Subject: Positioner for welding large rings and dished ends

We weld and fit rings, shells and dished ends for vessels. Today we turn them in crane slings, which is slow, and nobody likes standing near. We need a positioner that holds one piece, lifts it and tilts it. We want one machine now and expect to order about one a year.

Each piece has an outside rim of 2,200 to 3,150 mm diameter. The rim is up to 18 mm thick and stands at least 12 mm proud. A piece weighs up to 3 t, with its centre of mass in the plane of the rim. The crane brings it in with its axis level, and it may come down on one point first. Hold it from outside, so that the front and the inside stay free for the torch. The hold must not depend on friction at any angle. We clamp the welding return to the work itself.

From its loading height the work must rise at least 1.6 m within 5 minutes. Once raised, it must tilt a quarter turn either way, to face straight up or straight down, each within 45 seconds. Neither a power cut nor a worn lifting part may let it drop or swing.

Some pieces have an end wall 250 to 450 mm behind the rim. We want to set their depth by pushing on that wall from behind, evenly, with 30 kN in all. The operator must see from the control place how the rim sits wherever it is held.

The machine stands indoors on a concrete floor that we can drill for anchors. The floor takes 16 t of machine besides the work. The bay is 8 m wide, which must include the controls and any open cabinet door. Nothing may rise above 8.5 m in any position, because the crane runs there. Supply is a 400 V three-phase, 32 A socket to IEC 60309.

**Design reasoning**

**What 3 t at arm's length does**

The work must sit in front of whatever carries it, or the torch cannot reach it. I put the rim plane 1.59 m ahead of the tilt axis. The work alone then asks 3,000 × 9.81 × 1.594 = 47 kN m of tilt torque. With the frame's own imbalance I estimate 59 kN m, and 61 with the holding arms fully open.

The moving parts come to about 10.3 t. With the work, the lift carries 13.3 × 9.81 = 130 kN, taken as 131.

**Layout, sized at the limits**

| Choice | Taken | Rejected, and why |
|---|---|---|
| Support | Two towers, frame between them | One column: 8.3 t of arms and work, 2.77 m to the side of its screw, put 226 kN m on its guides; two towers hold the frame at both ends |
| Grip | Grooves that take the rim | Friction pads: at 0.15, each of six needs 33 kN with no reserve; the groove needs 10 |
| Jaws | Six | Three leave 2.2 m of a 3,150 rim unsupported between jaws; six leave 0.6 m |
| Diameter range | Arms move 400, heads 120 | One 520 stroke in each head makes its rails and cylinders 400 mm longer, six times over |
| Lift drive | A screw and motor on each tower | A shaft linking both screws overhead would lie 5.3 m up, where it meets the top arm, which even closed rises to 5.7 m |

With the arms open, the heads reach 1.96 m sideways. The end plates therefore stand 2.32 m from the middle and the screws 5.54 m apart. At its lowest the axis is 2.35 m high, which leaves 254 mm under the bottom head.

**Jaws that follow any diameter**

Each jaw has two wings, and each wing has two rockers, so the load spreads over four places. Shoes in front and a lip behind form a groove 12 deep and 19 wide. It carries the rim facing up or down. A 2,200 rim uses about 93 of the heads' 100 mm inward travel.

Two electric cylinders drive each head, and one belt turns both. If the work lands on the lowest head alone, that head carries 31 kN. The rim plane lies 149 mm from the cylinders and the rail carriages are 128 apart, so each carriage sees 31 × 149 / (2 × 128) = 18 kN, against 82 static. If the work first lands on one wing, the nearer cylinder, rated 25 kN, can see 29.4 × (286 + 195) / 390 = 36 kN from the work. With these cylinders the crane must therefore keep part of the weight until both wings bear.

**Six arms on one screw**

Scissor links 1,200 long join every arm to a central spider. Moving the spider 219 mm opens all six arms 400 mm, and they stay parallel.

The links start at a flat angle, so closed arms are the hard case: an arm gets only 0.32 of its share of spider force. Six jaws at 10 kN plus the whole work need 89.4 / 0.32 = 279 kN of holding force. The Tr 80 × 10 screw drive holds 320.

The pin where the lowest arm's links cross is loaded hardest, with the arms closed. Work, head and grip press that arm outward with up to 41 kN, 1,039 mm ahead of its front pins; its rollers run 1,143 behind them. The crossing pin then takes 41 × (1,143 + 2 × 1,039) / 1,143 = 116 kN radially and 41 / 0.32 = 128 along the star's axis, together 173 kN. On two 50 × 25 bushes that is 69 MPa, which dry composite bushes take at rest. Beside the pin each link bends to 39,000 × 571 / 90,500 = 246 MPa, against 345 at yield. The force along the link and the arm's own weight come on top. That leaves less than 345 / 246 = 1.4, where lifting gear asks about 1.5: the links must be cut from S690 plate of the same size, 690 / 246 = 2.8, and preheated for welding. Tie bars, bolted to one arm and sliding on the next, steady the arms sideways.

**Lift and tilt**

Each lift screw hangs from a thrust bearing, so the load pulls it straight. Its smallest loaded section, the M60 × 2 thread, sees 77,000 / 2,600 = 30 MPa with the guides' friction included. At 30% efficiency the screw locks itself. A safety nut follows 6 mm behind the load nut, and a switch watches the gap.

The tilt torque reaches the uprights through bronze shoes 960 apart: 30.5 / 0.96 = 32 kN each, or 1.6 MPa. The slewing ring also stands 0.36 m to the side of the screw, which presses the shoes sideways with up to 58 × 0.36 / 0.96 = 22 kN at top and bottom. At a friction of 0.1 the two together add about 11 kN to each screw.

Each tilt pinion carries 30.5 / 0.384 = 79 kN at the teeth. With 68 mm in mesh, the root stress is 79,000 / (68 × 6 × 0.33) = 590 MPa. Plain C45 would yield, so the pinions are case-hardened.

| Axis | Needed | Rated / peak |
|---|---|---|
| Lift, each screw | 77 kN | 100 / 150 |
| Tilt, both drives | 59 to 61 kN m | 59 / 88 |
| Spider, moving with the work on the lowest arm | 92 kN | 250 / 320 |
| Head, lifting the work alone | 31 kN | 32 / 48 |
| Rest, each of three | 10 kN | 12 / 18 |

**Frame and feet**

Two ladder beams of 120 mm square tube join the end plates. If the front one carries all 82 kN at mid-span, its chords see 82 × 4.61 / 4 / 0.32 = 295 kN, or about 74 MPa. Twist, and bending of the tubes between the cross plates, come on top, and have to be added up before the beams are cut. Four braces make the two beams one truss for the tilted positions.

Each tower stands on 82 kN, and 30.5 kN m shifts that load 0.37 m. The feet are at ±1.15 m, so the tower does not tip forward. Across its narrow feet it relies on the anchors, only 70 mm apart there; their pull on the concrete must be worked out before release.

**Making one a year**

No piece can repay tooling, so I use cut plate, sawn section and welding. Large weldments are not machined flat. Guide strips, slewing rings and head carriages are lined up and bedded on poured resin.

| Pieces | Material | Process and what it asks |
|---|---|---|
| Towers, carriages, beams, arms | S355 | Sawn tube and cut plate, welded; flat parts |
| Links, arm keels | Links S690, keels S355 | Cut plate; eyes and roller tracks finished in one set-up |
| Guide strips | 42CrMo4 | Sawn ground flat, countersunk |
| Guide shoes | Phosphor bronze | Sawn, groove milled |
| Tilt pinions | 16MnCr5 | Turned, broached, hobbed, case-hardened |
| Shafts, thrust housings | C45 | Turned from bar |
| Link pins, rollers | 42CrMo4 | Turned or sawn, hardened, ground |
| Wings, rockers, shoes, lips | Stainless 304 | Cut plate, left bare so that paint does not narrow the groove |
| Tie guides | Cast iron bar | Sawn, groove milled |

Bought: screws, slewing rings, gearmotors, electric cylinders, rails, cabinet, cameras and cable chains.

**Getting cables to six moving heads**

Cables climb each tower, follow the carriage in a chain and pass through the slewing ring's 400 mm bore. There they twist over about 1 m. The top and bottom arms have their own chains. On the other four, cables follow the links and turn on each pin's axis, so the stroke takes no length.

**Assembly and service**

1. Weld the towers and bed their strips, then stand and anchor them; fit carriages, screws and lift drives, then slewing rings, tilt drives and end plates.
2. Build the front beam with its shaft, scissors and spider.
3. Bring in both beams and bolt them to the end plates, then fit the braces.
4. Build heads on the bench, fit them to the arms, hang the arms, then the ties.

Lift nuts, thrust bearings and shoes have grease nipples. A pump feeds the spider's nut.

**Check against the brief**

- Rims of 2,200 to 3,150: met; the range is 2,190 to 3,160. Rim section: met for flat rims; 18 mm leaves 1 mm of play, so the buyer must say how wavy his are. Wavier ones need thicker rockers.
- Hold from outside without friction: met. The heads stand 40 mm ahead of the rim plane and their jaws reach 12 in over the rim, leaving front and inside free. Work without a rim cannot be held.
- 3 t: met on lift, and on the heads once both wings of the lowest one bear: 21 kN of 25 a cylinder with the grip, and 31 of the drive's rated 32 in lifting. **Missed for a first touch with the full weight on one wing**: 36 kN on a 25 kN cylinder. Half the head's weight and a tenth for the jolt of setting down make it 41, so the lowest head needs 50 kN cylinders, on the same screws or its motor no longer lifts the work; their room, the deck and the yoke have to be worked out. Its wing pins would bend to 14,700 × 13.4 / 785 = 251 MPa, where stainless 304 yields at about 200, and must be 42CrMo4. **Missed on tilt as a continuous rating**: 61 kN m against 59 with the arms open. It is within peak; motor heating is to be tested. The gearboxes called for under the power cut raise the rating to about 2 × 73 × 59 / 88 = 98.
- Rise: met, 1.8 m in 217 s, against 1.6 in 300.
- Quarter turns: met, 30 s of 45 each at 3°/s. Tilting is barred until the axis is 3.25 m high, so upward-facing work sits at 4.84 m or more and needs a platform. None is in the model; whether the bay has one is to be asked.
- Power cut: met with both tilt brakes working. One tilt gearbox alone, 44 kN m at peak, cannot carry 61. As 61 is an estimate, each gearbox and its brake must hold a fifth more alone, 73 kN m, or 73 × 23 / 128 = 13 at the pinion. Teeth and carriage have to be worked out for that: 73 / 0.384 = 190 kN may ask for a wider or coarser ring, and the present gearbox has only 8 mm to the carriage's side.
- Worn lift nut: met by the safety nut, whose eight threads take 77,000 / 9,400 = 8 MPa, which bronze bears.
- End walls: met for flat walls, 211 to 511 mm and 36 kN. An even push isn't shown: screw friction varies, so each rest needs a load cell. On a 2,200 rim that stands 12 mm proud, the pads reach 1,055 mm from the axis, so a wall with a corner radius over about 30 mm is touched on its curve. If the buyer has such walls, the pads must sit further in. The rests' screw heads stand 8 mm proud and touch first, so they can mark a finished wall; the bars need counterbores 9 deep and 40 mm screws. Work reaching over 230 mm behind its rim needs the cameras moved to their outer holes.
- View of every holding place: **missed**. Five jaws have cameras; the upper left relies on load cells and its encoder. That arm needs the same camera, with its cable and a video input.
- Width: met, 7.24 m of 8 with doors open.
- Height: met, 7.31 m of 8.5 at the worst lift and tilt, set by the cable mast.
- Mass: met by estimate, 13.5 t; adding up the groups gives 14.1 (10.3 moving, 3.4 towers, 0.4 controls). Of the 16 allowed, 1.9 remain for the heavier cylinders and tilt drives. To be weighed.
- Supply: met, about 14 A of 32 (two lift motors at 6.4, and the controls), because lift, tilt and grip run one at a time.
- Guide play lets the rim plane move 1.7 mm either way. Link stress, and frame stress with twist, are to be measured at first loading.

**One wing, one brake, six pairs of scissors and a blind jaw**

The model below still has the old cylinders, wing pins, tilt drives, link steel and five cameras, and its rests have neither load cells nor counterbores. The first four hold up its release, because 3 t hangs on them; the sixth camera and the rests' changes must be in before hand-over.

design.py (build123d, millimetres) builds the pieces and their assembly, and ends with product, the parts list, where each made piece names the folder of its shop programs. Its other words: bodies: what moves as one, the first standing still; joins: how the copies of a body hold; joints: a tree, each at 0 in the pose drawn; stops: copies that meet at the end of a range; loops: pins that close a linkage; couples: gears, screws, belts and cables; cables: drawn only; order: each copy with the way it comes from, and how far; show: about six seconds of the product at work; stands: false if it is held, hung or bolted down; mounted: what a wall, door or bench holds; slings: cloth or cord fast to two bodies; yearly: how many are made in a year; spec: the ratings, loads, sizes and flows of such a product; drives: what moves each axis; tools: tool points with their payload; tolerances: datums, sizes and fits that matter, by piece. Part 1 of 6:

FILE: design.py
"""Two-tower lifting and tilting positioner with a six-jaw ring fixture."""
import functools
import math
from collections import defaultdict

from build123d import *


# ---------------------------------------------------------------- stock and standards
T3, T5, T6, T8, T10, T12, T16, T19, T25, T32, T38 = 3, 4.76, 6.35, 7.94, 9.53, 12.7, 15.88, 19.05, 25.4, 31.75, 38.1
CLEAR = {4: 4.5, 5: 5.5, 6: 6.6, 8: 9, 10: 11, 12: 13.5, 14: 16, 16: 17.5, 20: 22, 24: 25}  # ISO 273
PITCH = {4: 0.7, 5: 0.8, 6: 1, 8: 1.25, 10: 1.5, 12: 1.75, 14: 2, 16: 2, 20: 2.5, 24: 3}
CORE = {5: 4.2, 6: 5, 8: 6.8, 10: 8.5, 12: 10.2, 14: 12, 16: 14, 20: 17.5, 24: 21}
HEXAGON = {6: (10, 4, 5.2), 8: (13, 5.3, 6.8), 10: (16, 6.4, 8.4), 12: (18, 7.5, 10.8), 14: (21, 8.8, 12.8), 16: (24, 10, 14.8), 20: (30, 12.5, 18), 24: (36, 15, 21.5)}  # flats, head, nut
CAP = {4: (7, 3), 5: (8.5, 4), 6: (10, 5), 8: (13, 6), 10: (16, 8), 12: (18, 10), 16: (24, 14), 20: (30, 17)}  # head, socket
KEYS = {20: (6, 6, 3.5, 2.8, 28), 30: (8, 7, 4, 3.3, 56), 40: (12, 8, 5, 3.3, 45), 50: (14, 9, 5.5, 3.8, 56)}  # DIN 6885 by shaft: width, height, depth in shaft, in hub, length
WASHERS = {8: (8.4, 24, 2, "large washer ISO 7093")}  # bore, outside, thickness
DIAMOND_HEAD, DIAMOND_PLAY, BOND_PLAY = {12: 13, 25: 21}, 0.08, 0.04  # a locating pin's relieved length; the play over its lands and on its shank
KEY_PLAY, KEYWAY_RADIUS = 0.1, 0.5  # hub keyways are D10
VENT, SINK_D = 6, 18.5  # in tubes that are welded shut; countersink for ISO 10642 M8
SUNK = SINK_D / 2 - 1.12 * 8
NIPPLE, NIPPLE_DEPTH = 8, 10  # grease nipples DIN 71412 A M8 and their tapped holes

# ---------------------------------------------------------------- axes
TOWER_X, AXIS_Z = 2770, 2350
ARMS = 6
LIFT, TILT, ARM_STROKE, HEAD_STROKE, REST_STROKE = (0, 1800), (-90, 90), 400, (-100, 20), (0, 300)
WING_ROCK, ROCKER_ROCK, DOOR_SWING = 5, 10, (-90, 16)

# ---------------------------------------------------------------- tower: x outward from the lift screw
POST = (177.8, 152.4, T8)  # uprights and braces
POST_Y, POST_TOP = 435, 5200
POST_FACE, POST_IN, POST_OUT = POST[0] / 2, POST_Y - POST[1] / 2, POST_Y + POST[1] / 2
BASE, BASE_LENGTH, BASE_Z = (177.8, 228.6, T8), 3400, 296
BASE_TOP = BASE_Z + BASE[1]
LEAN, BRACE_FOOT, BRACE_TOP, BRACE_DROP = 16, 1535, 3600, 2050
SLOPE = math.tan(math.radians(LEAN))
BRACE_EDGE = BRACE_FOOT - SLOPE * (BRACE_TOP - BASE_TOP) + POST[1] / 2 / math.cos(math.radians(LEAN))
NODE_RISE, NODE_SKIRT, NODE_LAP = 300, 60, 400
STRUT, STRUT_Z = (152.4, 152.4, T6), 1420
STRUT_LENGTH = BRACE_DROP * math.sin(math.radians(LEAN)) - POST[1]
FOOT_Y, FOOT_TOP, FOOT_SOLE, FOOT_WALL_X, FOOT_RIB_Y = 1150, (330, 640), (215, 280), 70, 110
ANCHOR_HOLE, ANCHORS = 28, [(x, y) for x in (-35, 35) for y in (-100, 100)]  # M24, between the walls
FOOT_HEIGHT = BASE_Z - 2 * T19
SEAT_Z, SEAT_WIDTH, SEAT_RIB = 1480, 200, 120
CROWN_Z = 4930
BRACKET_Y, BRACKET_STEP, BRACKET_BOLTS = 335, 170, [(y, z) for y in (-300, -190, 190, 300) for z in (5055, 5165)]
STRIP, STRIP_LENGTH, STRIP_Z = (101.6, T19), 3200, 1700
STRIP_BED = (95, T6)  # the strips are lined up by laser and bedded on resin, which takes up 4 of bow in an upright either way
STRIP_FACE = POST_IN - STRIP_BED[1] - STRIP[1]
STRIP_SCREWS = range(50, STRIP_LENGTH, 100)
STRIP_TAPS = [STRIP_Z + z for z in STRIP_SCREWS]
SWITCH_Z, SWITCH_Y, SWITCH_HOLES = (1750, 3610), 385, [(28, -10), (28, 10)]
SWITCH_SIDE, SWITCH_FACE = 40, 46
LAMP_X, LAMP_Z = 30, 5135

# lift drive
SCREW_D, SCREW_LEAD, JOURNAL_D, END_D = 80, 10, 60, 50  # Tr 80 x 10
THRUST_D, THRUST_H, THRUST_FLOOR = 130, 42, 97  # bearing 29412; its seat under the housing's top
HOUSING_D, HOUSING_H, SEAL_D, FLANGE_D, FLANGE_T, FLANGE_PCD = 170, 122, 90, 250, 25, 215  # IEC 60072 FF215, with M12
FLANGE_SPIGOT, FLANGE_HOLE, HOUSING_NIPPLE_Z = (180, 4), 14.5, -14
DRIVE_Z = POST_TOP + T32 + FLANGE_T
LIFT_KEY_Z, LIFT_MOTOR_Z, LIFT_TERMINALS = 95, 75, (112, 330)  # over the gearmotor's flange; the terminal box's side and middle
NUT_D, NUT_FLANGE, NUT_PCD, NUT_LENGTH, WEAR_GAP = 110, (180, 30), 150, 130, 6
SAFETY_NUT_LENGTH, NUT_NIPPLE_Z, WEAR_SWITCH_GAP = 80, -80, 4  # the wear switch's face stands so far off the bronze safety nut
WEAR_LUG_X, WEAR_SWITCH_Y = -SWITCH_SIDE / 2 - T10, -NUT_D / 2 - WEAR_SWITCH_GAP - SWITCH_FACE
WEAR_LUG_HALF, WEAR_LUG_TIP, WEAR_LUG_CRANK = 25, SWITCH_FACE - 6, 90  # the lug's foot stands over the window in the carriage's side
FOOT_BEARING, FOOT_BEARING_BOLTS = (143, 16, 50), 111  # UCF210, with M14
BELLOWS_D, BELLOWS_FLANGE, BELLOWS_SCREWS = (122, 146), (190, 4), [(0, -85), (0, 85)]

# ---------------------------------------------------------------- carriage: z from the tilt axis
CAR_Y, CAR_Z, CAR_BACK = 315, 590, 130
CAR_IN = CAR_Y - T19
NUT_PLATE_Z = 230
SHOE, SHOE_Z, SHOE_PLAY = (139.7, 200, T38), 480, 0.5
SHOE_PORT_X, SHOE_PORT_Z, SHOE_PORT_D = 10, 8, 5  # grease way from the side to the groove's floor
SHOE_SCREWS = [(x, z) for x in (-30, 30) for z in (-70, 70)]
SHIM_T = 1.9  # picked to suit the welded portal
SHOE_FLOOR = STRIP_FACE - CAR_Y - SHIM_T - SHOE_PLAY
CAM, CAM_AT, CAM_SCREWS = (35, 40), (112, -570), [(-8, 10), (8, 10)]  # trips each limit switch 10 past the stroke
BRIDGE_Z, BRIDGE_HALF, BRIDGE_BOLT_Z, BRIDGE_BORE = (-245, 345), 205, 150, 90
BOSS, BOSS_FLANGE, BOSS_SPIGOT, BOSS_BORE, BOSS_PCD = (100, 22), (170, 12), 12, 72, 135
SIDE_BAR, SIDE_BAR_Z = (50.8, 22.225), (-480, CAR_Z)
SPAN = 2305  # from the middle to the beams' flanges
END_PLATE_X = SPAN + T19
RING_BED = 3  # resin between a slewing ring and each of its plates, which are too large to be faced
RING_X, RING_WIDTH, RING_STEP = END_PLATE_X + T32 + RING_BED, 85, 10
RING_BORE, RING_RACE, RING_PCD_IN, RING_PCD_OUT, RING_BOLTS = 400, 556, 470, 640, 24
CAR_FRONT = RING_X + RING_STEP + RING_WIDTH + RING_BED + T32 - TOWER_X
TILT_MODULE, RING_TEETH, TILT_TEETH, TILT_FACE, TILT_SETBACK, TILT_BACKLASH = 6, 128, 23, 72, 9, 0.25
SPLINE = (8, 62, 72, 12)  # ISO 14: teeth, minor, major, width
TILT_CENTRES, TILT_ANGLE = TILT_MODULE * (RING_TEETH + TILT_TEETH) / 2, -66
TILT_FLANGE, TILT_BOLTS = (208, 300, 22), [(y, z) for y in (-78, -26, 26, 78) for z in (-128, 128)]
TILT_DOWEL, TILT_DOWELS, RING_DOWEL = 25, [(-84, -84), (84, 84)], 12  # a round and a diamond pin hold the centre distance and take the tooth force
TILT_MOTOR_AT, PINION_GUARD = (0, 80, 311), (176, 85, 150)  # width, depth, reach toward the ring
TILT_AT = (TILT_CENTRES * math.cos(math.radians(TILT_ANGLE)), TILT_CENTRES * math.sin(math.radians(TILT_ANGLE)))

# ---------------------------------------------------------------- cable chains and trays
CHAIN_Y, CHAIN, CHAIN_TOP = 960, (290, 55, 18), 3760  # width, height, side band
TROUGH, TROUGH_BEND = (345, 1200, 80), T6  # width, length, flange
TROUGH_X, TROUGH_Z = (-205, 180), (2740, 3360)  # moving, fixed
CHEEK_Y, CHUTE_DROP = CHAIN_Y + (TROUGH[0] + T6) / 2, 340
CHUTE_CENTRE, CHUTE_R, CHUTE_TURN = (-232, 2605), 120, 75  # the curved floor under the moving trough
CHUTE_BOX, CHUTE_BOX_X, CHUTE_BOX_Z = (152.4, 304.8, T5), -276, (2175, 2478)
CHUTE_LEAN = math.degrees(math.acos(CHUTE_BOX[1] / TROUGH[0]))  # its mouth is as wide as the trough
CHUTE_SHIFT = (CHUTE_BOX_Z[1] - CHUTE_BOX_Z[0]) * math.tan(math.radians(CHUTE_LEAN))
TROUGH_SLOTS = [(y, z) for y in (-85, 85) for z in (230, 600, 970)]
CHAIN_SCREWS = [(y, 40) for y in (-136, 136)]
ROD, ROD_Z, ROD_END = (31.75, 31.75, T3), (2830, 3870), 1120
MAST = (63.5, 63.5, T5)
STAY, STAY_Z, STAY_Y = (50.8, 50.8, T6), (3440, 4520), (430, 1135)
STAY_GUSSET, STAY_FOOT, STAY_BOLTS = 290, (130, 220), [(y, z) for y in (-48, 48) for z in (-75, 75)]
TRAY_Z, TRAY_RAIL_Z, TRAY_RAIL_Y, TRAY_SCREWS = (960, 3200), (1100, 2700), (700, 1070), (-90, 90)
RISER_Z, RISER_Y = (3380, 5140), 580
HANGER, HANGER_X, HANGER_LENGTH = (101.6, 50.8, T5), -225, 1200
CLAMP_D, CLAMP_PITCH, CLAMP_HOLE, CLAMP_AT_X, CLAMP_SCREWS = 110, 24, 19, -185, [(-66, 0), (66, 0)]  # the clamps at both ends of the cables that twist with the frame
LOOP, LOOPS = (110, 55, 16), [(500, 700, 215), (370, 330, 190)]  # half span, drop to the bend's centre, bend radius

# ---------------------------------------------------------------- cabinet and console, on the left tower
CABINET, CABINET_AT, CABINET_WALL, CABINET_BACK = (300, 1400, 1800), (380, -100), 3, 8
CABINET_Z, CABINET_RAIL_Y, CABINET_RAIL_LENGTH, CABINET_BOLT_X = BASE_Z + STAY[1], (-450, 450), 590, (470, 620)
CABINET_STAY_LENGTH, CABINET_STAY_NOSE = 500, 45
DOOR_AT, DOOR_LEAF, DOOR_PIN, DOOR_LUG = (CABINET[0] + 6, CABINET[1] / 2 - 18), (-6, 15), (8, 30), 8  # pivot; the leaf's faces from it
CABINET_UNITS = {"Axis inverter": ((190, 150, 330), [(y, 1450) for y in range(-585, 36, 155)]), "Head inverter": ((160, 80, 200), [(y, 1450) for y in range(192, 618, 85)]),
                 "Axis breakers": ((60, 760, 80), [(-275, 1190)]), "Head breakers": ((60, 500, 80), [(405, 1190)]),
                 "Main switch": ((110, 160, 200), [(-580, 850)]), "Control breakers": ((110, 110, 120), [(-440, 850)]), "Power supply": ((130, 130, 130), [(-290, 850)]),
                 "Controller": ((110, 420, 120), [(60, 850)]), "Safety relay": ((130, 160, 120), [(450, 850)])}
HANDLE_X, HANDLE_SCREWS = 80, [(0, -36), (0, 36)]  # the main switch's handle, on the rear side wall
RESISTOR, RESISTOR_X, RESISTOR_Y = (130, 550, 100), (80, 220), -350  # on the roof
ENTRY, ENTRY_AT, ENTRY_RIM, ENTRY_PITCH = (360, 170), (460, 335), 20, (25, 45)  # cable entry in the back wall
FILTER_FAN, FILTER_Z, FILTER_CUTOUT, FILTER_BOLTS = (204, 20, 90), (450, 1600), 177, 188  # flange, its depth, depth inside; inlet, outlet
RIVET_NUT = (8, 9)  # M5, in the cabinet's walls
EARTH_AT, EARTH_HOLE, FRAME_EARTH_Z = (POST_FACE, 750, 410), (28, 0), 240
PLUG_D, PLUG_AT = 90, (240, -720)
RADIO, RADIO_AT, RADIO_GLAND = (145, 60, 195), (480, 2010), (53, 1540)
DESK_POST_AT, DESK_POST_Z, DESK_POST_TOP = (240, 1100), 500, 1360
CONSOLE, CONSOLE_AT, CONSOLE_TILT, CONSOLE_BOLTS = (250, 740, 500), (415, 1030, 760), 29, [(y, z) for y in (-150, 150) for z in (-120, 120)]
MONITOR, MONITOR_AT, MONITOR_BOLTS = (45, 700, 395), (865, 1285), [(y, z) for y in (-50, 50) for z in (-50, 50)]  # VESA 100

# ---------------------------------------------------------------- frame: z from the tilt axis
END_PLATE = [(1095, 285), (560, 330), (330, 520)]
END_BORE = 520
BEAM, BEAM_Y, BEAM_Z = (120.65, 120.65, T10), 840, 160
BEAM_GAP = 2 * BEAM_Z - BEAM[1]
FLANGE_Y, FLANGE_BOLTS = (560, 1095), [*((y, z) for y in (830, 1050) for z in (-252, -62, 62, 252)), (605, -62), (605, 62)]
GUSSET = (640, 175)
RUNG, RUNG_X, GUSSET_Z = (76.2, 50.8), 1730, 188
SHAFT_D, SHAFT_Y, SHAFT_LENGTH, OUTER_SHAFT, SHAFT_KEY, STATION, HOLLOW_D = 50, -765, 690, 583, 40, 700, 75
WEB_X, WEB_FRONT, UNIT_X, PORT_X = (235, 465, 935), -888, 1198, 1145
WINDOW_Y, WINDOW_BOLT_X, PORT_BOLT_X, LUG_BOLT_Z, TAB_BOLT_Z = -841, 180, 85, (-68, 68), 258
UNIT, UNIT_BOLTS, ARM_MOTOR_Y = (96, 36), [(y, z) for y in (-680, -620) for z in (-20, 20)], -400  # the units on the shaft's ends: length, radius round the shaft
COUPLING = (95, 150, 45)  # outside, length, middle to set screw
FAN_Y = -675
FAN_BACK = FAN_Y + T32
FAN = [(283, 495), (380, 345), (380, 240), (545, 140), (545, -240), (475, -330), (350, -382), (215, -610)]
BEVEL_BOLTS, BEVEL_DOWELS = [(x, z) for x in (-85, 85) for z in (-70, 70)], [(-98, 0), (98, 0)]
BEVEL_BORE, BEVEL_SLEEVE, BEVEL_HALF, BEVEL_NECK = 30, 45, 95, 170  # room for bevel gears of 70 and 140 pitch diameter
BRACE, BRACE_X, BRACE_OFFSET, BRACE_PAD, BRACE_BOLTS = (63.5, 63.5, T5), 2000, 72, (240, 184), [(0, -62), (0, 62)]  # between the beams
BOX, BOX_Y, BOX_SCREWS = (110, 170, 300), 450, [(0, -165), (0, 165)]

# scissors: x across the arm, z out from the star's axis
PIVOT_Y, HUB_R, FORK_R = -555, 440, 806  # the pivots on the fan plate and at the fork's tips
LINK, LINK_END, LINK_WAIST, LINK_HOLES = 1200, 55, 75, (-480, -120, 120, 480)  # between the end pins; radius at the ends and at the middle pin
LINK_ANGLE = math.degrees(math.asin((FORK_R - HUB_R) / LINK))
SLIDE_Y = PIVOT_Y + LINK * math.cos(math.radians(LINK_ANGLE))  # the links' rear ends
CROSSING = ((PIVOT_Y + SLIDE_Y) / 2, (HUB_R + FORK_R) / 2)
SPIDER_STROKE = round(SLIDE_Y - PIVOT_Y - math.sqrt(LINK**2 - (FORK_R + ARM_STROKE - HUB_R) ** 2))
LINK_PIN, LINK_BUSH, BUSH_FLANGE, END_PLAY, PIN_PLAY = 50, (55, 25), (68, 2.5), 0.5, 0.04
LINK_GAP = BUSH_FLANGE[1] + END_PLAY
INNER_X = 106  # the inner faces of inner link, outer link and keel
OUTER_X = INNER_X + T25 + LINK_GAP
KEEL_X = OUTER_X + T25 + LINK_GAP
PIN_FLANGE, PIN_PCD = (92, 10), 74
LINK_BOX, INNER_BOX_AT, OUTER_BOX_AT = (203.2, 76.2, T6), 250, 360  # between each pair of links, behind the middle pin
BIGHT, BIGHT_X = 60, (-205, -233)  # cables and hose turn on each pin's axis: their radius; how far out at the links' pins and at the fork's
LINK_PAD, LINK_PAD_AT = (60, 2.5, 16, 18), -220  # head and its thickness, stud and its length
ROLLER_D, ROLLER_FLANGE, TRACK_PLAY, TRACK_OVERRUN = 80, (104, 10), 0.3, 6
ROLLER_END = KEEL_X + T25 + END_PLAY + ROLLER_FLANGE[1]
KEEL_WAIST, KEEL_TRACK, KEEL_HOLES = 42, 85, (-440, -200, 40, 270)  # half depths
GUIDE_BASE, GUIDE_ROWS, GUIDE_COLUMNS = [(215, 380), (245, 430), (245, 495), (105, 510)], (410, 440, 470), (210, 155, 110)
GUIDE_DOWEL, GUIDE_DOWELS, GUIDE_BACK = 16, [(-55, 420), (55, 420)], FAN_BACK + T19
CHEEK_X, CHEEK_R, CHEEK_END, TONGUE_R = 90, (385, 800), -60, 750

# hub and spider
HUB_D, HUB_DEPTH, HUB_RIB_R = 750, 130, (125, 420)
HUB_FACE = FAN_BACK + HUB_DEPTH + T25
REAR_FACE, REAR_SHIFT = BEAM_Y - BEAM[0] / 2 - T25, 2 * BEAM_Y
BAR_D, BAR_X, BAR_FLOAT, BAR_BUSH, BAR_BUSH_FLANGE = 100, 270, 4, (115, 80), (135, 10)
SOCKET, SOCKET_FLANGE, SOCKET_PCD, SOCKET_SCREW = (130, 72), (210, 20), 174, 50  # the rear sockets are the spider's stops
SPIDER_Y, SPIDER_R, SPIDER_BOSS, WEB_RIM = -60, 375, 88.9, 62
REDUCER_D, REDUCER_FLANGE, REDUCER_PCD, REDUCER_BORE, REDUCER_SLEEVE = 200, (325, 25), 275, 40, 60
REDUCER_Y, REDUCER_INPUT, SPIDER_OVERRUN = -630, 66, 4

# work rests, on every second arm
REST_ARMS = range(0, ARMS, 2)
REST_BOX, REST_R, REST_FACE_Y, REST_MOUTH_Y = (203.2, 152.4, T6), 936, -1015, -780
REST_BOLTS, REST_REAR_BOLTS = [(x, r) for x in (-175, 175) for r in (790, 930, 1110)], [(x, r) for x in (-175, 175) for r in (790, 930)]
MOUTH, MOUTH_BOLTS = (-135, 135, 845, 1105), [(x, r) for x in (-118, 118) for r in (880, 1075)]
REST_PAD, REST_PAD_R, REST_BAR_X, REST_BAR = (150, 110), 1000, (-40, 40), 40
REST_BAR_SCREWS = [(0, -35), (0, 35)]
REST_PAD_SCREWS = [(x, y) for x in REST_BAR_X for _, y in REST_BAR_SCREWS]
REST_BEAM, RAM, RAM_LINER, RAM_PLAY = (152.4, 152.4, T3), (101.6, 101.6, T6), (118, 130, 4), 0.3  # liner: body, flange, its thickness
REST_GEAR, REST_GEAR_PCD, REST_MOTOR_AT, REST_MOTOR_R = (128, 270), 100, (-250, 1800), (1130, 1500)
REST_SCREW_D, REST_LEAD, REST_NUT, REST_NUT_FLANGE, REST_NUT_PCD = 40, 7, (63, 73), (95, 16), 78  # Tr 40 x 7
REST_HOOD, REST_HOOD_X = (110, 110, 130), -195

# ---------------------------------------------------------------- arm: x across it, z out from the star's axis
RIB_FRONT, RIB_PITCH = -638, 1100
RIB_Y = [RIB_FRONT + k * RIB_PITCH for k in range(3)]
RIB = [(120, 1562), (318, 1446), (232, 1285), (300, 1045), (292, 900), (215, 765), (135, 765), (135, 1120)]
ARM_LENGTH = 2 * RIB_PITCH + T12
RIB_GAP = (0.05, 1.55)  # a tube lies against two sides of its window; the gap at the other two takes its tolerance
SPAR, SPAR_AT, SPAR_GUSSET = (88.9, 88.9, T8), (120, 1380), 600
LEG, LEG_AT = (50.8, 101.6, T3), (240, 975)
DUCT, DUCT_AT = (38.1, 38.1, T3), (200, 1335)
RIB_PORT, RIB_PORT_AT = 46, (-150, 1288)  # for the cables to the head
TIE, TIE_APOTHEM, TIE_HOLES, TIE_ENDS = (57.15, 57.15, T5), 1360, (468, 626), (-1350, 660)
TIE_STOP, TIE_STOP_LENGTH, TIE_END_HOLES = (63.5, 63.5, T3), 150, (-1295, -1115)
TIE_GUIDE, TIE_PLAY, TIE_BUSH_D = (200, 82.55, 76.2), 0.3, 28.575
NOSE, NOSE_R = (152.4, 101.6, T6), 1240
NOSE_TOP = NOSE_R + T12 + NOSE[1]
NOSE_WAIST, NOSE_DIP = -1245, 1415
TIP, TIP_TOP, TIP_NOTCH, YOKE, YOKE_END = 162, 1500, (30, 1400), 240, -1405
ARM_CHAIN, ARM_CHAIN_X, ARM_CHAIN_BEND, ARM_CHAIN_ENDS, TOW_BAR = (70, 36, 12), -165, (-1120, 1447, 73), (-780, -900), 32
CAMERA_ROD_D, CAMERA_ROD_X, CAMERA_ROD_Y = 19.05, (-640, 135), (-1385, -1310)
CAMERA_ARMS = range(5)
CAMERA_PARK = -205  # a second set of holes in the rods sets a camera outside the jaws' circle, for long work
CLAMP_X, CAMERA_X, CAMERA_PLATE_X, CAMERA_SCREWS = (-95, 95), -340, (-390, -290), [(-35, 0), (35, 0)]
TONGUE, TONGUE_Y, TONGUE_BEND, CAMERA_TILT, CAMERA_REACH = (150, 125), -1292, 8, 45, 75  # width and flat length; where it bends, its radius and angle; bend to camera
PUMP_ARM, PUMP_BOLTS, PUMP_AT, PUMP_TILT = 3, [(-22, 0), (22, 0)], (-467, -420, 905), 25
# Chains over the stroke of the top and the bottom arm: x of the fixed and the moving face, z of both ends and of the bend's centre, y; each moving leg is 40 longer than half the stroke
STROKE_CHAINS = {"Mast": ((158, -205), (1720, 1660), 1900, 1810), "Trunk": ((615, 430), (1110, 1030), 1270, 1800)}
CHAINED_ARMS = {0: "Mast", 3: "Trunk"}
ARM_MAST_X, ARM_MAST_TOP, MAST_FOOT_R, TRUNK, TRUNK_R = 122, 2620, (1560, 1780), (200, 152), (850, 1560)

# ---------------------------------------------------------------- head: in the arm's coordinates
HEAD_Y, HEAD_TOP = -1628, 1612
HEAD = [(190, HEAD_TOP), (332, 1232)]
HEAD_WINDOW, HEAD_WINDOW_R = (116, 255), 1412
HEAD_BOLTS = [(0, 1578), *((s * x, r) for s in (-1, 1) for x, r in ((85, 1290), (240, 1385), (155, 1572)))]
HEAD_HOLES = [(178, 1325), (178, 1372), (152, 1257)]
HEAD_SMALL_HOLES = [*((x, r) for x in (80, 115, 178) for r in (1412, 1447)), *((x, r) for x in (80, 115) for r in (1512, 1547)), (215, 1478), (215, 1493)]
CENTRE_BLOCK, CENTRE_BOLTS = (30, 1208, 1283), [(0, 1247), (0, 1270)]  # between the wings: width, inner and outer end
WING_PIN, PIN_D, PIN_END_D, BUSH = (286, 1265), 20, 16, (23, 40)
STOP_ARM, STOP_ANGLE, STOP_D = 88, 168, 12
STOP_AT = (WING_PIN[0] + STOP_ARM * math.cos(math.radians(STOP_ANGLE)), WING_PIN[1] + STOP_ARM * math.sin(math.radians(STOP_ANGLE)))
JAW_R, JAW_ARC, SHOE_DEPTH, JAW_SCREW_DEPTH = 1170, 1500, 36, 24
GROOVE = 12  # shoes and lip stand so far proud of the rocker; the work's rim lies between them
ROCKER_ANGLES, SHOE_ANGLE, JAW_SPAN, JAW_SCREW, WING_ENDS = (5.75, 15.75), 2.35, 4.6, 1, (4.6, 16.9)  # degrees on the jaw's arc
ROCKER_DEPTH, ROCKER_BACK, ROCKER_STOP, WING_DEPTH = 78, (26, 104), 34, (48, 64)  # from the gripping face: the pin, the back's half width and the back; pin to stop dowel; the wing's edge at its ends and its middle
WING_BACK = [(400, 1262), (310, 1305), (180, 1305)]
WING_SCREW, WING_HUB = (365, 1242), (23.5, 38.1)
JAW_POSES = {(0, -1): (-3, 0, 2), (0, 1): (3, 2, 4), (3, 1): (4, 0, 9), (3, -1): (-1, 2, 0), (4, -1): (2, 0, 3), (5, 1): (0, 3, -3)}
ROCKER_SPRING = (1.5, 2)  # thickness, fitted height
WING_GAP = T19 + ROCKER_SPRING[1]
WASHER_T, WASHER_D, DISC_T, DISC_FITTED = 2.28, 62, 2.25, 2.5
SPACER_D = 19.05
WING_Y = HEAD_Y + T12 + WASHER_T
HEAD_GAP = WASHER_T + 2 * T10 + WING_GAP + DISC_FITTED
BACK_FACE = HEAD_Y + T12 + HEAD_GAP
BACK_Y = BACK_FACE + T25
SENSOR, SENSOR_R, SENSOR_SCREWS = (40, 60, 75), 1350, [(-12, 0), (12, 0)]
RAIL, RAIL_X, RAIL_R, RAIL_PITCH, RAIL_SINK = (28, 28, 360), 128, 1412, 40, 12  # roller rail 30
RAIL_HOLES = [RAIL_PITCH * k for k in range(-4, 5)]
RAIL_SEAT = (RAIL[0] + 0.2, 2, RAIL_R + RAIL[2] / 2 + RAIL[0] / 2)  # width, depth, outer end; milled, and scraped flat after welding
BLOCK, BLOCK_R, BLOCK_HOLES = (60, 45, 110), (1308, 1436), [(x, y) for x in (-20, 20) for y in (-20, 20)]
BLOCK_BED = 1.5  # resin, cast behind the carriages while the rails hold them in line
TIP_Y = BACK_Y - RAIL_SEAT[1] + BLOCK[1] + BLOCK_BED
NOSE_Y = TIP_Y + T25
DECK_FRONT, DECK_END = -1557, -1248
DECK = [(-205, DECK_FRONT), (205, DECK_FRONT), (290, -1470), (290, DECK_END), (150, DECK_END), (-245, -1385), (-245, -1505)]
DECK_GUSSET_X, DECK_GUSSET = 168, (60, 360, 25)  # depth at the deck, height, depth at the foot
GUARD_T, GUARD_BEND, GUARD_RELIEF, GUARD_HEIGHT, GUARD_SCREW_X = 1.9, 2, 1, 64, (-110, 30, 220)
CYLINDER_X, CYLINDER_Y, MOTOR_AT, MOTOR_PCD, MOTOR_BOX_ANGLE = 195, -1445, (220, -1313), 100, 36
CYLINDERS = {"right": (CYLINDER_X, CYLINDER_Y), "left": (-CYLINDER_X, CYLINDER_Y)}
CYLINDER_HEAD, CYLINDER_TUBE, CYLINDER_PCD = (72, 95), (60, 238), 56  # diameter, length
PISTON, PISTON_COLLAR, CELL = (48, 182), (52, 20), (58, 32)
SPINDLE_D, SPINDLE_LEAD, SPINDLE_NUT, SPINDLE_COLLAR = 28, 5, 55, (50, -44, -20)  # Tr 28 x 5
HEAD_OVERRUN = 2  # the cylinders' own stops lie so far past the ends of the stroke
PULLEY_D, PULLEY_Z, PULLEY_LENGTH, BELT = 75, 20, 30, (21, 3)  # 8M, 30 teeth

S355, C45, ALLOY, CASE_STEEL, STAINLESS, BRONZE = "structural steel S355", "steel C45", "alloy steel 42CrMo4", "case-hardening steel 16MnCr5", "stainless steel 304", "phosphor bronze"
YELLOW, BLUE, BLACK, DARK, BARE = "#f2d91c paint", "#123a8c paint", "#17181c paint", "#3a393c paint", "bright steel"
SLATE, GREY, OILED = "#4d5d6e paint", "#cfd2d2 paint", "#77716a steel"
X, Y, Z = Vector(1, 0, 0), Vector(0, 1, 0), Vector(0, 0, 1)
UP = (Align.CENTER, Align.CENTER, Align.MIN)

# ================================================================ features that many pieces share
PIECES = {}


def made(name, material=S355, finish=YELLOW, also=None):
    """Lists a piece that the shop makes; also: the same shape under other names, with their finishes."""
    def listed(function):
        for title, coat in {name: finish, **(also or {})}.items():
            PIECES[title] = {"folder": function.__name__[5:], "material": material, "finish": coat}
        return functools.cache(function)
    return listed


def bought(name, sold_as, material="steel", finish=BARE, **more):
    """Lists a piece that is bought."""
    def listed(function):
        PIECES[name] = {"bought": sold_as, "material": material, "finish": finish, **more}
        return functools.cache(function)
    return listed


def thread(d, start, end, male=False, pitch=None):
    return {"male": male, "d": d, "pitch": pitch or PITCH[d], "from": list(start), "to": list(end)}


def tapped(d, points, start, end):
    return [thread(d, (*p, start), (*p, end)) for p in points]


def polar(radius, angle, centre=(0, 0)):
    return centre[0] + radius * math.cos(math.radians(angle)), centre[1] + radius * math.sin(math.radians(angle))


def bolt_circle(pcd, count, start=45, centre=(0, 0)):
    return [polar(pcd / 2, start + 360 * k / count, centre) for k in range(count)]


def square_of(side):
    return [(x, y) for x in (-side / 2, side / 2) for y in (-side / 2, side / 2)]


def moved(points, dx, dy):
    return [(x + dx, y + dy) for x, y in points]


def symmetric(half):
    """The points of one half, and their mirror images in the opposite order."""
    return [*half, *((-x, y) for x, y in reversed(half))]


def outline(points, radius=0, mode=Mode.ADD):
    turn = sum(a[0] * b[1] - b[0] * a[1] for a, b in zip(points, [*points[1:], points[0]]))
    face = Face(Wire.make_polygon(points if turn > 0 else points[::-1]))
    add(face.fillet_2d(radius, face.vertices()) if radius else face, mode=mode)


def oblong(x0, x1, y0, y1):
    return [(x0, y0), (x1, y0), (x1, y1), (x0, y1)]


def holes(d, points):
    with Locations(*points):
        Circle(d / 2, mode=Mode.SUBTRACT)


def slots(length, width, points, angle=90):
    with Locations(*points):
        SlotOverall(length, width, rotation=angle, mode=Mode.SUBTRACT)


def windows(width, height, radius, points):
    with Locations(*points):
        RectangleRounded(width, height, radius, mode=Mode.SUBTRACT)


def spot(origin=(0, 0, 0), way=Z, x=None):
    """A place whose z points along way."""
    return Plane(Vector(origin), x_dir=x or (Y if abs(way.X) > 0.99 else X), z_dir=way).location


def bores(d, depth, points, way, mode=Mode.SUBTRACT):
    """Plain cylinders from each point along way."""
    with Locations(*(spot(p, way) for p in points)):
        Cylinder(d / 2, depth, align=UP, mode=mode)


def tap(threads):
    for t in threads:
        way = Vector(t["to"]) - Vector(t["from"])
        bores(t["d"], way.length, [t["from"]], way.normalized())


def boss(d, length, start, way):
    bores(d, length, [start], way, Mode.ADD)


def block(x0, x1, y0, y1, z0, z1, radius=0, along=Axis.Z, mode=Mode.ADD):
    solid = Solid.make_box(x1 - x0, y1 - y0, z1 - z0, Plane((x0, y0, z0)))
    add(solid.fillet(radius, solid.edges().filter_by(along)) if radius else solid, mode=mode)


def turned(profile):
    """A body of revolution about z from (radius, z) points."""
    with BuildPart() as piece:
        with BuildSketch(Plane.XZ):
            outline(profile)
        revolve(axis=Axis.Z)
    return piece.part


def ring(bore, outside, start, end):
    return turned(oblong(bore / 2, outside / 2, start, end))


def blind_taps(d, depth, points, way):
    """Tapped blind holes: the thread, the core hole three pitches deeper and the drill's point."""
    r, floor = CORE[d] / 2, depth + 3 * PITCH[d]
    tool = turned([(0, 0), (d / 2, 0), (d / 2, depth), (r, depth), (r, floor), (0, floor + 0.6 * r)])
    with Locations(*(spot(p, way) for p in points)):
        add(tool, mode=Mode.SUBTRACT)


def plate(points, thickness, radius=0, drilled=None):
    """A flat piece; drilled: the places of its holes by diameter."""
    with BuildPart() as piece:
        with BuildSketch():
            outline(points, radius)
            for d, where in (drilled or {}).items():
                holes(d, where)
        extrude(amount=thickness)
    return piece.part


def disc(d, thickness, drilled):
    with BuildPart() as piece:
        with BuildSketch():
            Circle(d / 2)
            for size, where in drilled.items():
                holes(size, where)
        extrude(amount=thickness)
    return piece.part


def tube(section, length, bevel=0):
    """Hollow section (width, height, wall) along z; both ends cut at the bevel."""
    width, height, wall = section
    with BuildPart() as piece:
        with BuildSketch(Plane.XY.offset(-height * bool(bevel))) as profile:
            RectangleRounded(width, height, 2 * wall)
            RectangleRounded(width - 2 * wall, height - 2 * wall, wall, mode=Mode.SUBTRACT)
        extrude(profile.sketch, amount=length + 2 * height * bool(bevel))
        if bevel:
            square = Vector(0, -math.tan(math.radians(bevel)), 1)
            split(bisect_by=Plane((0, 0, 0), z_dir=square), keep=Keep.TOP)
            split(bisect_by=Plane((0, 0, length), z_dir=square), keep=Keep.BOTTOM)
    return piece.part


def vented(section, length):
    """A hollow section that is welded shut at both ends."""
    with BuildPart() as piece:
        add(tube(section, length))
        bores(VENT, section[2], [(0, -section[1] / 2, length / 2)], Y)  # vent
    return piece.part


def bar(section, length):
    with BuildPart() as piece:
        Box(*section[:2], length, align=UP)
    return piece.part


def inset(points, distance):
    """A convex outline, counter-clockwise, with every side moved in."""
    corners, out = [Vector(p) for p in points], []
    for before, corner, after in zip([corners[-1], *corners], corners, [*corners[1:], corners[0]]):
        a, b = Z.cross((corner - before).normalized()), Z.cross((after - corner).normalized())
        out.append(tuple(corner + (a + b) * (distance / (1 + a.dot(b))))[:2])
    return out


def flanges(points, heights, thickness, radius, relief=0):
    """Folds a flange up from each side of a counter-clockwise outline that has a height."""
    reach = radius + thickness
    for a, b, height in zip(points, [*points[1:], points[0]], heights):
        if height:
            side = Vector(a) - Vector(b)
            with BuildSketch(Plane(Vector(b) + relief * side.normalized(), x_dir=Z.cross(side), z_dir=side)) as section:
                with Locations((0, reach)):
                    Circle(reach)
                    Circle(radius, mode=Mode.SUBTRACT)
                outline(oblong(0, reach, 0, reach), mode=Mode.INTERSECT)
                outline(oblong(radius, reach, reach, height))
            extrude(section.sketch, amount=side.length - 2 * relief, dir=side.normalized())


def belted(circles):
    """The outline round a row of circles (x, radius) on the x axis, the middle ones larger."""
    tangents = []
    for (a, ra), (b, rb) in zip(circles, circles[1:]):
        angle = 90 + math.degrees(math.asin((rb - ra) / (b - a)))
        tangents.append((polar(ra, angle, (a, 0)), polar(rb, angle, (b, 0))))
    edges = []
    for side in (1, -1):
        at = lambda p: (p[0], side * p[1])
        edges += [Edge.make_line(at(a), at(b)) for a, b in tangents]
        edges += [Edge.make_three_point_arc(at(a[1]), at(top), at(b[0])) for a, top, b in zip(tangents, circles[1:], tangents[1:])]
    for (x, y), (centre, radius), way in ((tangents[0][0], circles[0], -1), (tangents[-1][1], circles[-1], 1)):
        edges.append(Edge.make_three_point_arc((x, y), (centre + way * radius, 0), (x, -y)))
    face = Face(Wire.combine(edges)[0])
    add(face if face.normal_at().Z > 0 else -face)


def teeth(module, count, backlash):
    """Hobbed involute teeth of 20 degrees, one of them on +x."""
    pressure, pitch, nose, step = math.radians(20), module * count / 2, 0.2 * module, 360 / count
    base, tip, sunk = pitch * math.cos(pressure), pitch + module, 1.25 * module - nose
    corner = math.pi * module / 4 + backlash / 2 - sunk * math.tan(pressure) - nose / math.cos(pressure)
    unroll = lambda r: math.tan(math.acos(base / r)) - math.acos(base / r)
    root = []  # radius and half angle, as the hob's corner rolls through the gap
    for u in (sunk / math.tan(pressure) * (k / 6) ** 2 for k in range(7)):
        grown = 1 + nose / math.hypot(u, sunk)
        x, y = u * grown, pitch - sunk * grown
        root.append((math.hypot(x, y), step / 2 - math.degrees(math.atan2(x, y) - (u - corner) / pitch)))
    radii = [root[-1][0] + (tip - root[-1][0]) * k / 5 for k in range(1, 6)]
    flank = [root[-1], *((r, math.degrees((math.pi * module / 2 - backlash) / (2 * pitch) + unroll(pitch) - unroll(r))) for r in radii)]
    edges = []
    for angle in (k * step for k in range(count)):
        at = lambda point, side: Vector(polar(point[0], angle + side * point[1]))
        edges += [Edge.make_spline([at(p, side) for p in curve]) for curve in (root, flank) for side in (-1, 1)]
        edges.append(Edge.make_three_point_arc(*(at(flank[-1], side) for side in (-1, 0, 1))))
        edges.append(Edge.make_three_point_arc(*(at((root[0][0], half), 1) for half in (root[0][1], step / 2, step - root[0][1]))))
    face = Face(Wire.combine(edges)[0])
    add(face if face.normal_at().Z > 0 else -face)


def meshed(angle, wheel, pinion):
    """How far a pinion is turned that stands at this angle from the first tooth of its wheel."""
    return angle + 180 + (180 + angle * wheel) / pinion


def keyed_bore(d, play=0.02):
    """A hub's bore with its keyway on +x."""
    width, _, _, depth, _ = KEYS[d]
    Circle((d + play) / 2, mode=Mode.SUBTRACT)
    outline(oblong(0, d / 2 + depth, -(width + KEY_PLAY) / 2, (width + KEY_PLAY) / 2), KEYWAY_RADIUS, Mode.SUBTRACT)


def key_seat(d, z):
    """Where the key of a shaft along z lies."""
    return spot((d / 2 - KEYS[d][2], 0, z), X, Z)


def keyed_shaft(d, collar, start, shoulder, width, screw):
    """A gearbox's output along z: the wheel stands against the shoulder and is held by an end screw."""
    with BuildPart() as shaft:
        boss(collar, shoulder - start, (0, 0, start), Z)
        boss(d, width, (0, 0, shoulder), Z)
        keyway(d, shoulder + width / 2)
        tap(end_thread(screw, shoulder + width))
    return shaft.part


def end_thread(screw, face):
    return [thread(screw, (0, 0, face), (0, 0, face - 2.5 * screw))]


def keyway(d, z):
    width, height, _, _, length = KEYS[d]
    with BuildSketch(Plane(key_seat(d, z))) as slot:
        SlotOverall(length, width)
    extrude(slot.sketch, amount=height, mode=Mode.SUBTRACT)


def hub(outside, d, start, end):
    with BuildPart() as piece:
        with BuildSketch(Plane.XY.offset(start)):
            Circle(outside / 2)
            keyed_bore(d)
        extrude(amount=end - start)
    return piece.part


def hollow_shaft(start, end, outside=HOLLOW_D, bore=SHAFT_D):
    with BuildPart() as sleeve:
        add(hub(outside, bore, start + 1, end - 1))
        add(ring(outside, outside + 10, start + 20, start + 36))
    return sleeve.part


def sleeve_bore(start, end, way=Z, outside=HOLLOW_D):
    bores(outside + 0.2, end - start, [start * way], way)
    bores(outside + 10.2, 16.2, [(start + 19.9) * way], way)


def grease_way(start, way, length):
    """A nipple's thread and the drilling behind it, with the drill's point."""
    r = CORE[NIPPLE] / 2
    tool = turned([(0, 0), (NIPPLE / 2, 0), (NIPPLE / 2, NIPPLE_DEPTH), (r, NIPPLE_DEPTH), (r, length), (0, length + 0.6 * r)])
    add(spot(start, way) * tool, mode=Mode.SUBTRACT)


def motor(d, length, place, box=X):
    """A finned brake motor along z from its flange: stator, fan cowl and terminal box."""
    with BuildPart() as piece:
        with BuildSketch():
            Circle(0.44 * d)
            with PolarLocations(0.44 * d, 20):
                Rectangle(0.1 * d, 0.03 * d)
        extrude(amount=0.62 * length)
        Cylinder(d / 2, 0.06 * length, align=UP)
        add(turned([(0, 0.6 * length), (0.51 * d, 0.6 * length), (0.51 * d, 0.94 * length), (0.44 * d, length), (0, length)]))
        with Locations(spot((0, 0, 0), Z, box)):
            with Locations((0.6 * d, 0, 0.32 * length)):
                Box(0.45 * d, 0.65 * d, 0.42 * length)
        fillet(piece.edges(Select.LAST).filter_by(GeomType.LINE).group_by(Axis((0, 0, 0), box))[-1], 0.05 * d)
    return place * piece.part


def chain(path, size):
    """A cable chain through the link joints in path: two side bands, and an inner and an outer stay a link."""
    width, height, band = size
    points = [Vector(p) for p in path]
    normals = [Z.cross((b - a).normalized()) for a, b in zip([points[0], *points], [*points[1:], points[-1]])]
    edge = lambda side: [tuple(p + n * side * height / 2)[:2] for p, n in zip(points, normals)]
    with BuildPart() as piece:
        with BuildSketch(Plane.XY.offset(-width / 2), Plane.XY.offset(width / 2 - band)) as bands:
            outline(edge(1) + edge(-1)[::-1])
        extrude(bands.sketch, amount=band)
        with BuildSketch() as stays:
            for a, b in zip(points, points[1:]):
                with Locations(Location((a + b) / 2, math.degrees(math.atan2((b - a).Y, (b - a).X)))):
                    with Locations((0, 0.39 * height), (0, -0.39 * height)):
                        Rectangle(0.5 * (b - a).length, 0.12 * height)
        extrude(stays.sketch, amount=width / 2 - band, both=True)
    return piece.part


def run(start, end, pitch):
    count = max(round(math.dist(start, end) / pitch), 1)
    return [(start[0] + (end[0] - start[0]) * k / count, start[1] + (end[1] - start[1]) * k / count) for k in range(count + 1)]


def bend(centre, radius, start, end, links):
    return [polar(radius, start + (end - start) * k / links, centre) for k in range(1, links)]


# ================================================================ standard fasteners
def shank(d, length):
    return [(d / 2, 0), (d / 2, 0.6 - length), (d / 2 - 0.6, -length), (0, -length)]


def hexagon(flats, start, height, mode=Mode.ADD):
    with BuildSketch(Plane.XY.offset(start)) as profile:
        RegularPolygon(flats / 2, 6, major_radius=False)
    extrude(profile.sketch, amount=height, mode=mode)


@functools.cache
def make_hex_bolt(d, length):
    with BuildPart() as bolt:
        add(turned([(0, 0), *shank(d, length)]))
        hexagon(HEXAGON[d][0], 0, HEXAGON[d][1])
    return bolt.part


@functools.cache
def make_cap_screw(d, length):
    head, socket = CAP[d]
    with BuildPart() as screw:
        add(turned([(0, d), (head / 2, d), (head / 2, 0), *shank(d, length)]))
        hexagon(socket, 0.45 * d, d, Mode.SUBTRACT)
    return screw.part


@functools.cache
def make_button_screw(d, length):
    with BuildPart() as screw:
        add(turned([(0, 0.55 * d), (0.4 * d, 0.55 * d), (0.875 * d, 0.15 * d), (0.875 * d, 0), *shank(d, length)]))
        hexagon(0.625 * d, 0.2 * d, d, Mode.SUBTRACT)
    return screw.part


@functools.cache
def make_countersunk_screw(d, length):
    with BuildPart() as screw:
        add(turned([(0, 0), (1.12 * d, 0), (d / 2, -0.62 * d), *shank(d, length)[1:]]))
        hexagon(2 * d / 3, -0.4 * d, d, Mode.SUBTRACT)
    return screw.part


@functools.cache
def make_nut(d):
    with BuildPart() as nut:
        hexagon(HEXAGON[d][0], 0, HEXAGON[d][2])
        bores(d, d, [(0, 0, 0)], Z)
    return nut.part

@functools.cache
def make_diamond_pin(d, length):  # its head is relieved along x, where it takes up 0.27 or more each way
    shank, r = length - DIAMOND_HEAD[d], (d - BOND_PLAY) / 2
    with BuildPart() as pin:
        add(turned([(0, 0), (0.4 * d, 0), (r, 0.1 * d), (r, shank), (0, shank)]))
        with BuildSketch(Plane.XY.offset(shank)) as head:
            Circle((d - DIAMOND_PLAY) / 2)
            outline([(0.36 * d, 0), (0, 0.6 * d), (-0.36 * d, 0), (0, -0.6 * d)], mode=Mode.INTERSECT)
        extrude(head.sketch, amount=DIAMOND_HEAD[d])
        add(make_dowel(d, length), mode=Mode.INTERSECT)
    return pin.part


@functools.cache
def make_dowel(d, length):
    return turned([(0, 0), (0.4 * d, 0), (d / 2, 0.1 * d), (d / 2, length - 0.1 * d), (0.4 * d, length), (0, length)])


@functools.cache
def make_key(d):
    width, height, _, _, length = KEYS[d]
    with BuildPart() as key:
        with BuildSketch():
            SlotOverall(length, width)
        extrude(amount=height)
    return key.part


@functools.cache
def make_set_screw(d, length):
    with BuildPart() as screw:
        add(turned([(0, 0), *shank(d, length)]))
        hexagon(d / 2, -0.5 * d, d, Mode.SUBTRACT)
    return screw.part


@functools.cache
def make_washer(d):
    bore, outside, thickness, _ = WASHERS[d]
    return ring(bore, outside, 0, thickness)


def standard(name, entry):
    PIECES[name] = entry
    return name


def set_screw(d, length):
    return standard(f"Set screw M{d}x{length}", {"bought": f"ISO4026 M{d}x{length}"})


def hex_bolt(d, length):
    return standard(f"Hex bolt M{d}x{length}", {"bought": f"ISO4017 M{d}x{length}"})


def cap_screw(d, length):
    return standard(f"Cap screw M{d}x{length}", {"bought": f"ISO4762 M{d}x{length}"})


def button_screw(d, length):
    return standard(f"Button screw M{d}x{length}", {"bought": f"ISO7380 M{d}x{length}"})


def countersunk_screw(d, length):
    return standard(f"Countersunk screw M{d}x{length}", {"bought": f"ISO10642 M{d}x{length}"})


def nut(d):
    return standard(f"Nut M{d}", {"bought": f"ISO4032 M{d}"})


def washer(d):
    return standard(f"Washer M{d}", {"bought": f"{WASHERS[d][3]} for M{d}", "material": "steel", "finish": "zinc steel"})


def diamond_pin(d, length):
    return standard(f"Diamond pin {d}x{length}", {"bought": f"hardened diamond locating pin {d} x {length}", "material": "steel", "finish": BARE})


def dowel(d, length):
    return standard(f"Dowel {d}x{length}", {"bought": f"ISO2338 {d}x{length}"})


def key(d):
    width, height, _, _, length = KEYS[d]
    return standard(f"Key {width}x{height}", {"bought": f"parallel key DIN6885 A {width} x {height} x {length}, steel C45", "material": C45, "finish": BARE})


@made("Small end washer", finish="zinc steel")
def make_small_end_washer():
    return disc(32, T5, {CLEAR[8]: [(0, 0)]})


@made("Large end washer", finish="zinc steel")
def make_large_end_washer():
    return disc(90, T5, {CLEAR[12]: [(0, 0)]})


@bought("Grease nipple", "grease nipple M8, DIN 71412 A, straight", finish="zinc steel", threads=[thread(NIPPLE, (0, 0, 0), (0, 0, -5.5), True)])
def make_grease_nipple():
    with BuildPart() as nipple:
        add(turned([(1, -5.5), (NIPPLE / 2, -5.5), (NIPPLE / 2, 0), (2.4, 0), (2.4, 5.5), (3.25, 7), (2.2, 9.5), (1, 9.5)]))
        hexagon(9, 0, 3)
        bores(2, 3, [(0, 0, 0)], Z)
    return nipple.part


RESIN = "steel-filled epoxy chocking resin, poured"


# ================================================================ tower
@made("Base beam")
def make_base_beam():
    return tube(BASE, BASE_LENGTH)


@made("Beam cap")
def make_beam_cap():
    return plate(oblong(-85, 85, -110, 110), T10, 12, {12: [(0, -85)]})


@made("Upright")
def make_upright():
    with BuildPart() as upright:
        add(tube(POST, POST_TOP - BASE_TOP))
        bores(8, POST[2], [(0, -POST[1] / 2, z - BASE_TOP) for z in STRIP_TAPS], Y)
    return upright.part


@made("Upright cap")
def make_upright_cap():
    return plate(oblong(-85, 85, -73, 73), T10, 12)


def brace_length(drop):
    return (BRACE_TOP - drop - BASE_TOP) / math.cos(math.radians(LEAN))


@made("Long brace")
def make_long_brace():
    return tube(POST, brace_length(0), -LEAN)


@made("Short brace")
def make_short_brace():
    return tube(POST, brace_length(BRACE_DROP), -LEAN)


@made("Strut")
def make_strut():
    return vented(STRUT, STRUT_LENGTH)


@made("Node gusset")
def make_node_gusset():
    return plate([(NODE_LAP, -NODE_SKIRT), (BRACE_EDGE + SLOPE * NODE_SKIRT, -NODE_SKIRT), (BRACE_EDGE, 0), (POST_OUT, NODE_RISE), (NODE_LAP, NODE_RISE)], T10, 5)


@made("Node cover")
def make_node_cover():
    return plate(oblong(-POST_FACE, POST_FACE, 8, 358), T10)


@made("Heel gusset")
def make_heel_gusset():
    return plate([(25, 0), (320, 0), (320, 20), (20, 275), (0, 275), (0, 25)], T12)


@made("Apron")
def make_apron():
    with BuildPart() as apron:
        with BuildSketch():
            outline(oblong(-500, 500, 320, 790), 20)
            slots(325, 125, symmetric([(228, 425)]), 0)
            slots(160, 60, symmetric([(250, 665)]))
        extrude(amount=T12)
    return apron.part


@made("Foot plate")
def make_foot_plate():
    return plate(oblong(-FOOT_TOP[0] / 2, FOOT_TOP[0] / 2, -FOOT_TOP[1] / 2, FOOT_TOP[1] / 2), T19, 15)


@made("Sole")
def make_sole():
    return plate(oblong(-FOOT_SOLE[0] / 2, FOOT_SOLE[0] / 2, -FOOT_SOLE[1] / 2, FOOT_SOLE[1] / 2), T19, 15, {ANCHOR_HOLE: ANCHORS})


@made("Foot wall")
def make_foot_wall():
    with BuildPart() as wall:
        with BuildSketch():
            outline(symmetric([(135, 0), (300, FOOT_HEIGHT - 30), (300, FOOT_HEIGHT)]))
            slots(120, 80, [(0, 130)])
            holes(18, symmetric([(130, 150)]))
        extrude(amount=T12)
    return wall.part


@made("Foot rib")
def make_foot_rib():
    return plate([(0, 0), (25, 0), (75, FOOT_HEIGHT), (0, FOOT_HEIGHT)], T12)


@made("Beam rib")
def make_beam_rib():
    return plate([(18, 0), (70, 0), (70, 20), (12, 205), (0, 205), (0, 18)], T12)


@made("Seat plate")
def make_seat_plate():
    return plate(oblong(-SEAT_WIDTH / 2, SEAT_WIDTH / 2, -POST_IN, POST_IN), T25, 0, {SEAL_D: [(0, 0)], 14: square_of(FOOT_BEARING_BOLTS), 6: BELLOWS_SCREWS})


@made("Seat rib")
def make_seat_rib():
    return plate(oblong(-POST_IN, POST_IN, -SEAT_RIB, 0), T12)


@made("Portal plate")
def make_portal_plate():
    with BuildPart() as portal:
        with BuildSketch():
            outline(symmetric([(500, POST_TOP), (500, CROWN_Z - 40), (385, CROWN_Z - 40), (365, CROWN_Z)]), 12)
            slots(210, 36, symmetric([(445, 5050)]))
            holes(16, BRACKET_BOLTS)
            holes(80, symmetric([(125, 5110)]))
        extrude(amount=T19)
    return portal.part


@made("Crown plate")
def make_crown_plate():
    return plate(oblong(-POST_FACE, POST_FACE, -POST_IN, POST_IN), T12, 0, {100: [(0, 0)], 6: BELLOWS_SCREWS})


@made("Bracket cheek")
def make_bracket_cheek():
    edge = symmetric([(BRACKET_STEP, POST_TOP + T32), (BRACKET_STEP, POST_TOP - 5), (BRACKET_Y, POST_TOP - 5), (BRACKET_Y, 5020), (215, 5020), (170, 4985)])
    return plate(edge, T12, 10, {CLEAR[16]: BRACKET_BOLTS, 80: symmetric([(125, 5110)]), 25: [(0, 5180)], 18: symmetric([(40, 5015), (120, 5015)])})


@made("Bracket top")
def make_bracket_top():
    half = POST_FACE + T19
    return plate(oblong(-half, half, 10 - BRACKET_STEP, BRACKET_STEP - 10), T32, 0, {HOUSING_D + 2: [(0, 0)], 12: bolt_circle(FLANGE_PCD, 4)})


@made("Guide strip", ALLOY, "#4a4a4e steel")
def make_guide_strip():
    with BuildPart() as strip:
        Box(*STRIP, STRIP_LENGTH, align=UP)
        with Locations(*(spot((0, -STRIP[1] / 2, z), -Y) for z in STRIP_SCREWS)):
            CounterSinkHole(CLEAR[8] / 2, SINK_D / 2, STRIP[1], 90)
    return strip.part


@bought("Strip bed", RESIN, "epoxy resin", "dark grey plastic")
def make_strip_bed():
    return plate(oblong(-STRIP_BED[0] / 2, STRIP_BED[0] / 2, 0, STRIP_LENGTH), STRIP_BED[1], 0, {CLEAR[8]: [(0, z) for z in STRIP_SCREWS]})


@made("Switch lug")
def make_switch_lug():
    return plate(oblong(0, 60, -35, 35), T10, 0, {5: SWITCH_HOLES})


@made("Earth lug")
def make_earth_lug():  # its face is left bare
    return plate(oblong(0, 50, -25, 25), T12, 0, {8: [EARTH_HOLE]})


@bought("Limit switch", "inductive limit switch 40 x 40, range 20, 24 V, two channels", "PBT", "#e8731a plastic", grams=130)
def make_limit_switch():
    with BuildPart() as switch:
        block(10, SWITCH_FACE, -SWITCH_SIDE / 2, SWITCH_SIDE / 2, 0, SWITCH_SIDE, 4)
        bores(CLEAR[5], SWITCH_SIDE, SWITCH_HOLES, Z)
    return switch.part


@bought("Lamp", "LED work lamp 24 V 20 W", "aluminium", "#fffbe8 plastic", grams=700)
def make_lamp():
    with BuildPart() as lamp:
        block(10, 70, -20, 20, 0, 40, 4)
        with Locations((115, 0, 20)):
            Sphere(55)
        bores(CLEAR[5], 40, SWITCH_HOLES, Z)
    return lamp.part


# ---------------------------------------------------------------- lift drive
LIFT_SET = "trapezoidal lead screw Tr 80 x 10 with machined ends, bronze load nut and safety nut"
LIFT_GEARMOTOR = "bevel gearbox 29:1 with hollow shaft, 3 kW 400 V brake motor and multiturn encoder"
THRUST_BEARING = "spherical roller thrust bearing 29412, 60 x 130 x 42"
FOOT_UNIT = "ball bearing in a square four-bolt housing, bore 50"
COLLAR_Z = THRUST_H - THRUST_FLOOR


@bought("Lift screw", LIFT_SET, grams=150000, threads=[thread(JOURNAL_D, (0, 0, COLLAR_Z - 2), (0, 0, COLLAR_Z + 24), True, 2), thread(SCREW_D, (0, 0, SEAT_Z + 30 - DRIVE_Z), (0, 0, -HOUSING_H - 5), True, SCREW_LEAD)])
def make_lift_screw():  # from the gearmotor's flange
    foot = SEAT_Z - DRIVE_Z
    with BuildPart() as screw:
        add(turned([(0, foot - 55), (END_D / 2, foot - 55), (END_D / 2, foot + 30), (SCREW_D / 2, foot + 30), (SCREW_D / 2, -HOUSING_H - 5), (JOURNAL_D / 2, -HOUSING_H - 5),
                    (JOURNAL_D / 2, COLLAR_Z + 24), (END_D / 2, COLLAR_Z + 24), (END_D / 2, 139), (END_D / 2 - 1, 140), (0, 140)]))
        keyway(END_D, LIFT_KEY_Z)
    return screw.part
